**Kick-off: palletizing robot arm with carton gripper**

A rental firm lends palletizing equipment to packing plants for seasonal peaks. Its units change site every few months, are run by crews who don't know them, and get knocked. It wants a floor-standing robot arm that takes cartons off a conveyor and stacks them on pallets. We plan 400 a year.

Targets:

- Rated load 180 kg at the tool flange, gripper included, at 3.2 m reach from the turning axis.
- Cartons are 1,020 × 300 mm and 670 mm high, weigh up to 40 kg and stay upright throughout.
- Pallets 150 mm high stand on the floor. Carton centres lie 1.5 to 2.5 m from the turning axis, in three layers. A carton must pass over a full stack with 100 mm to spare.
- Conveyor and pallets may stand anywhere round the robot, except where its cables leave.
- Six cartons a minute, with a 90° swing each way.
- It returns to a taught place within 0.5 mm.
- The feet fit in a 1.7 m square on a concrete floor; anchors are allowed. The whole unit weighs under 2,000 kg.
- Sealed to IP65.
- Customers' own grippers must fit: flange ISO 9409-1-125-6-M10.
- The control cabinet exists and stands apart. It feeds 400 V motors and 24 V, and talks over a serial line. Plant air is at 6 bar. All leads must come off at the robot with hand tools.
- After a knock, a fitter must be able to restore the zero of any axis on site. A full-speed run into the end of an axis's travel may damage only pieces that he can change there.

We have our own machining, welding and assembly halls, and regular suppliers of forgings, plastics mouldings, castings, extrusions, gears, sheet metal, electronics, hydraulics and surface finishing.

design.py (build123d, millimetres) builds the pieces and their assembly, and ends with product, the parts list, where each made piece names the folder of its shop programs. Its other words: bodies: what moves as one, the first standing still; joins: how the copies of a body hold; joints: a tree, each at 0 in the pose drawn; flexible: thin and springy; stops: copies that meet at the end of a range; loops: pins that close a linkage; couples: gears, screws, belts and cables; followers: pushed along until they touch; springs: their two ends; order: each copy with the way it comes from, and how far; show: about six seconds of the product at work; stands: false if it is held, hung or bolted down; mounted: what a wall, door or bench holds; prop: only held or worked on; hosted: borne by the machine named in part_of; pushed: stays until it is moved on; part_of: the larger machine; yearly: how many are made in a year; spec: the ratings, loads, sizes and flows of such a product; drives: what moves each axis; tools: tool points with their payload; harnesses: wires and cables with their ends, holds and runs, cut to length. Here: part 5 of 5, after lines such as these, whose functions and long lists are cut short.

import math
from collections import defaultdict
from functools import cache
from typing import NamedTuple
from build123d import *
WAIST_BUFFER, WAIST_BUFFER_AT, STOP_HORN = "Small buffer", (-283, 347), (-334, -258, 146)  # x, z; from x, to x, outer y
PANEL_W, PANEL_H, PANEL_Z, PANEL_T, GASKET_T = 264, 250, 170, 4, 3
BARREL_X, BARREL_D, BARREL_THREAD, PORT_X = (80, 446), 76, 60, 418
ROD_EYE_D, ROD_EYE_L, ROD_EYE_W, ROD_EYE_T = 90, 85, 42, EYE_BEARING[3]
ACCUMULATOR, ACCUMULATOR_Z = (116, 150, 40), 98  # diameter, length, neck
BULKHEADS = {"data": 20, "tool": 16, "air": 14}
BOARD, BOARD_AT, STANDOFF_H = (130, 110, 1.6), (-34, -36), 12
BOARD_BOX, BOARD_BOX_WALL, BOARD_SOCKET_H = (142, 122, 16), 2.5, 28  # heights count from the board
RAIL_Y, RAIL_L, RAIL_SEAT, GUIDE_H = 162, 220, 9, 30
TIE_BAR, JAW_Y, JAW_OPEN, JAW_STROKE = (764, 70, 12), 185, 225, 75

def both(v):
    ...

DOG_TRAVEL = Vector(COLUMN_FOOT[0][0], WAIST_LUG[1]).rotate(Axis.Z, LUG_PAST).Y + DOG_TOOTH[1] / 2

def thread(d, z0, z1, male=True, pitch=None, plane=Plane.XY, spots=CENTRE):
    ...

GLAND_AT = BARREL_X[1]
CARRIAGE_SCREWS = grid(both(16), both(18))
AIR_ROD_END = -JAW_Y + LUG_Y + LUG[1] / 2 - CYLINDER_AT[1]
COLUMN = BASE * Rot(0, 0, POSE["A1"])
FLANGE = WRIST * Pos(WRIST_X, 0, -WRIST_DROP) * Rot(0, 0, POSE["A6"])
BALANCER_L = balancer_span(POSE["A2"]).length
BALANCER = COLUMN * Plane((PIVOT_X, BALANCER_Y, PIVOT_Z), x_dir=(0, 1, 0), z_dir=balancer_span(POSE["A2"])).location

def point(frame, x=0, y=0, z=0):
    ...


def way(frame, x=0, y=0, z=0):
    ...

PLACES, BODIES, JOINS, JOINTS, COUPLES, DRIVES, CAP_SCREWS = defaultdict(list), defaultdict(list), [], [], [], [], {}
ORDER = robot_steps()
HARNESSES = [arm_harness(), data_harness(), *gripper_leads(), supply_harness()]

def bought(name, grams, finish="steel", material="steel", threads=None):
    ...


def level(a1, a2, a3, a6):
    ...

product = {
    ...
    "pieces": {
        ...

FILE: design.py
        **{f"{piece} nut": bought(f"lock nut M{BULKHEADS[key]}x1.5", 8, "nickel", "brass", thread(BULKHEADS[key], 0, 4, False, 1.5))
           for piece, key in (
            ("Data socket", "data"), ("Tool socket", "tool"), ("Air coupling", "air"))},
        "Standoff": bought("hexagon spacer M4 x 12, male and female", 4, "brass", "brass",
                           thread(4, 0, -PANEL_T) + thread(4, STANDOFF_H, STANDOFF_H - 8, False)),
        "Board box": bought("die-cast enclosure 142 x 122 x 30 with rim seal, IP65", 220, "#8d908c paint", "aluminium"),
        **{piece: bought(f"screened M12 board socket, {pins} pins, IP67", 14, "nickel", "brass", thread(12, BOARD_BOX[2] - 2, BOARD_SOCKET_H, pitch=1))
           for piece, pins in (("Resolver socket", 8), ("Board supply socket", 4))},
        "Board socket nut": bought("lock nut M12x1", 2, "nickel", "brass", thread(12, 0, 3, False, 1)),
        "Gasket stop": bought("spacer ring 6.4 x 10 x 2", 1, "zinc steel"),
        "Earth nut": {"bought": "ISO4032 M6", "finish": "zinc steel"},
        "Guide rail": bought("profile rail size 20, 220 long", 490),
        "Guide carriage": bought("ball carriage for a size 20 profile rail", 300,
                                 threads=thread(5, -GUIDE_H, 10 - GUIDE_H, False, spots=CARRIAGE_SCREWS)),
        "Air cylinder": bought("pneumatic cylinder, bore 40, stroke 80, 10 bar, rear ports", 750, "aluminium", "aluminium"),
        "Air piston": bought("pneumatic cylinder, bore 40, stroke 80, 10 bar, rear ports", 230,
                             threads=thread(8, AIR_ROD_END, AIR_ROD_END + 18, False)),
        "Valve bank": bought("valve terminal 24 V 12 W, fieldbus, with bistable valves, two vacuum ejectors and pressure switches", 2400,
                             "#c9cbcc plastic", "aluminium"),
        "Junction box": bought("fieldbus I/O box 24 V, IP65, three M12 sockets", 700, "#8d908c plastic", "PC"),
        "Suction cup": bought("polyurethane bellows suction cup 66 on an aluminium M10x1 stem", 55, "#2f7a35 plastic", "aluminium",
                              thread(10, 0, 7, pitch=1)),
        "Push fitting": bought("push-in fitting M10x1 for 8 mm hose", 14, "nickel", "brass", thread(10, 0, -7, pitch=1)),
        "Carton sensor": bought("diffuse light sensor M12x1, 24 V", 30, "nickel", "brass", thread(12, 0, -28, pitch=1)),
        "Carton": {**bought("filled carton 1020 x 300 x 670", 40000, "#b08a4e paint", "card"), "prop": True},
        "Anchor bolt": {**bought("bonded anchor M20, class 8.8, with nut and washer", 190, "blackened steel"), "hosted": True},
        "Base bolt": {"bought": "ISO4017 M24x55", "finish": "blackened steel"},
        "Base washer": bought("wedge-locking washer pair M24, wide", 35, "blackened steel"),
        "Locating pin": {"bought": "ISO2338 20x35"},
        "Flat-sided pin": bought("flat-sided locating pin 20 m6 x 35", 75),
        "Dowel": {"bought": "ISO2338 10x16"},
        **CAP_SCREWS,
    },
    "bodies": BODIES,
    "joins": JOINS,
    "joints": JOINTS,
    "couples": COUPLES,
    "loops": [{"between": ["balancer rod", "link arm"], "at": point(BALANCER, z=BALANCER_L), "axis": way(COLUMN, y=1)}],
    "stops": [*({"joint": jaw, "at": at, "between": between} for k, jaw in enumerate(("right jaw", "left jaw"), 1)
                for at, between in ((0, [f"Air piston-{k}", f"Air cylinder-{k}"]), (JAW_STROKE, [f"Side plate-{k}", "Carton-1"]))),
              *({"joint": "stop dog", "at": at, "between": ["Stop dog-1", f"{WAIST_BUFFER}-{k}"]} for k, at in enumerate(both(DOG_TRAVEL), 1))],
    "followers": [{"joint": "stop dog", "between": ["Stop dog-1", "Column-1"], "pushed": True}],
    "springs": [{"copy": "Bellows-1", "from": ["balancer", point(BALANCER, z=GLAND_AT + 8)],
                 "to": ["balancer rod", point(BALANCER, z=BALANCER_L - ROD_EYE_L)]}],
    "drives": DRIVES,
    "tools": [{"on": "Tool flange-1", "at": FLANGE.position, "payload_kg": 180}],  # the gripper is part of it
    "harnesses": HARNESSES,
    "order": ORDER,
    "show": [
        {"move": {"right jaw": JAW_STROKE, "left jaw": JAW_STROKE}, "seconds": 0.5},
        {"move": level(0, -34, -14, 0), "seconds": 1.2},
        {"move": level(80, -22, -34, 90), "seconds": 1.5},
        {"move": level(95, 14, -30, 90), "seconds": 1.2},
        {"move": level(40, -30, -25, 0), "seconds": 1.3},
        {"move": level(0, 0, 0, 0), "seconds": 1.2},
        {"move": {"right jaw": 0, "left jaw": 0}, "seconds": 0.5},
    ],
    "stands": False,
    "mounted": [name for name in BODIES["frame"] if name.startswith(("Foot-", "Anchor bolt"))],
    "part_of": "palletizing cell, whose floor holds the anchors",
    "spec": {"grams": (1093 + 600 + 65) * 1000, "volts": 400, "ip": 65,
             "flows": [{"of": "oil", "bar": 280, "in": point(BALANCER, y=ACCUMULATOR_Z, z=PORT_X),
                        "out": point(BALANCER, y=-ACCUMULATOR_Z, z=PORT_X), "bore": 6}],
             "loads": [{"in": "Barrel-1", "bar": 330}],
             "mates": [["Tool flange-1", "PCD 125"]]},
}
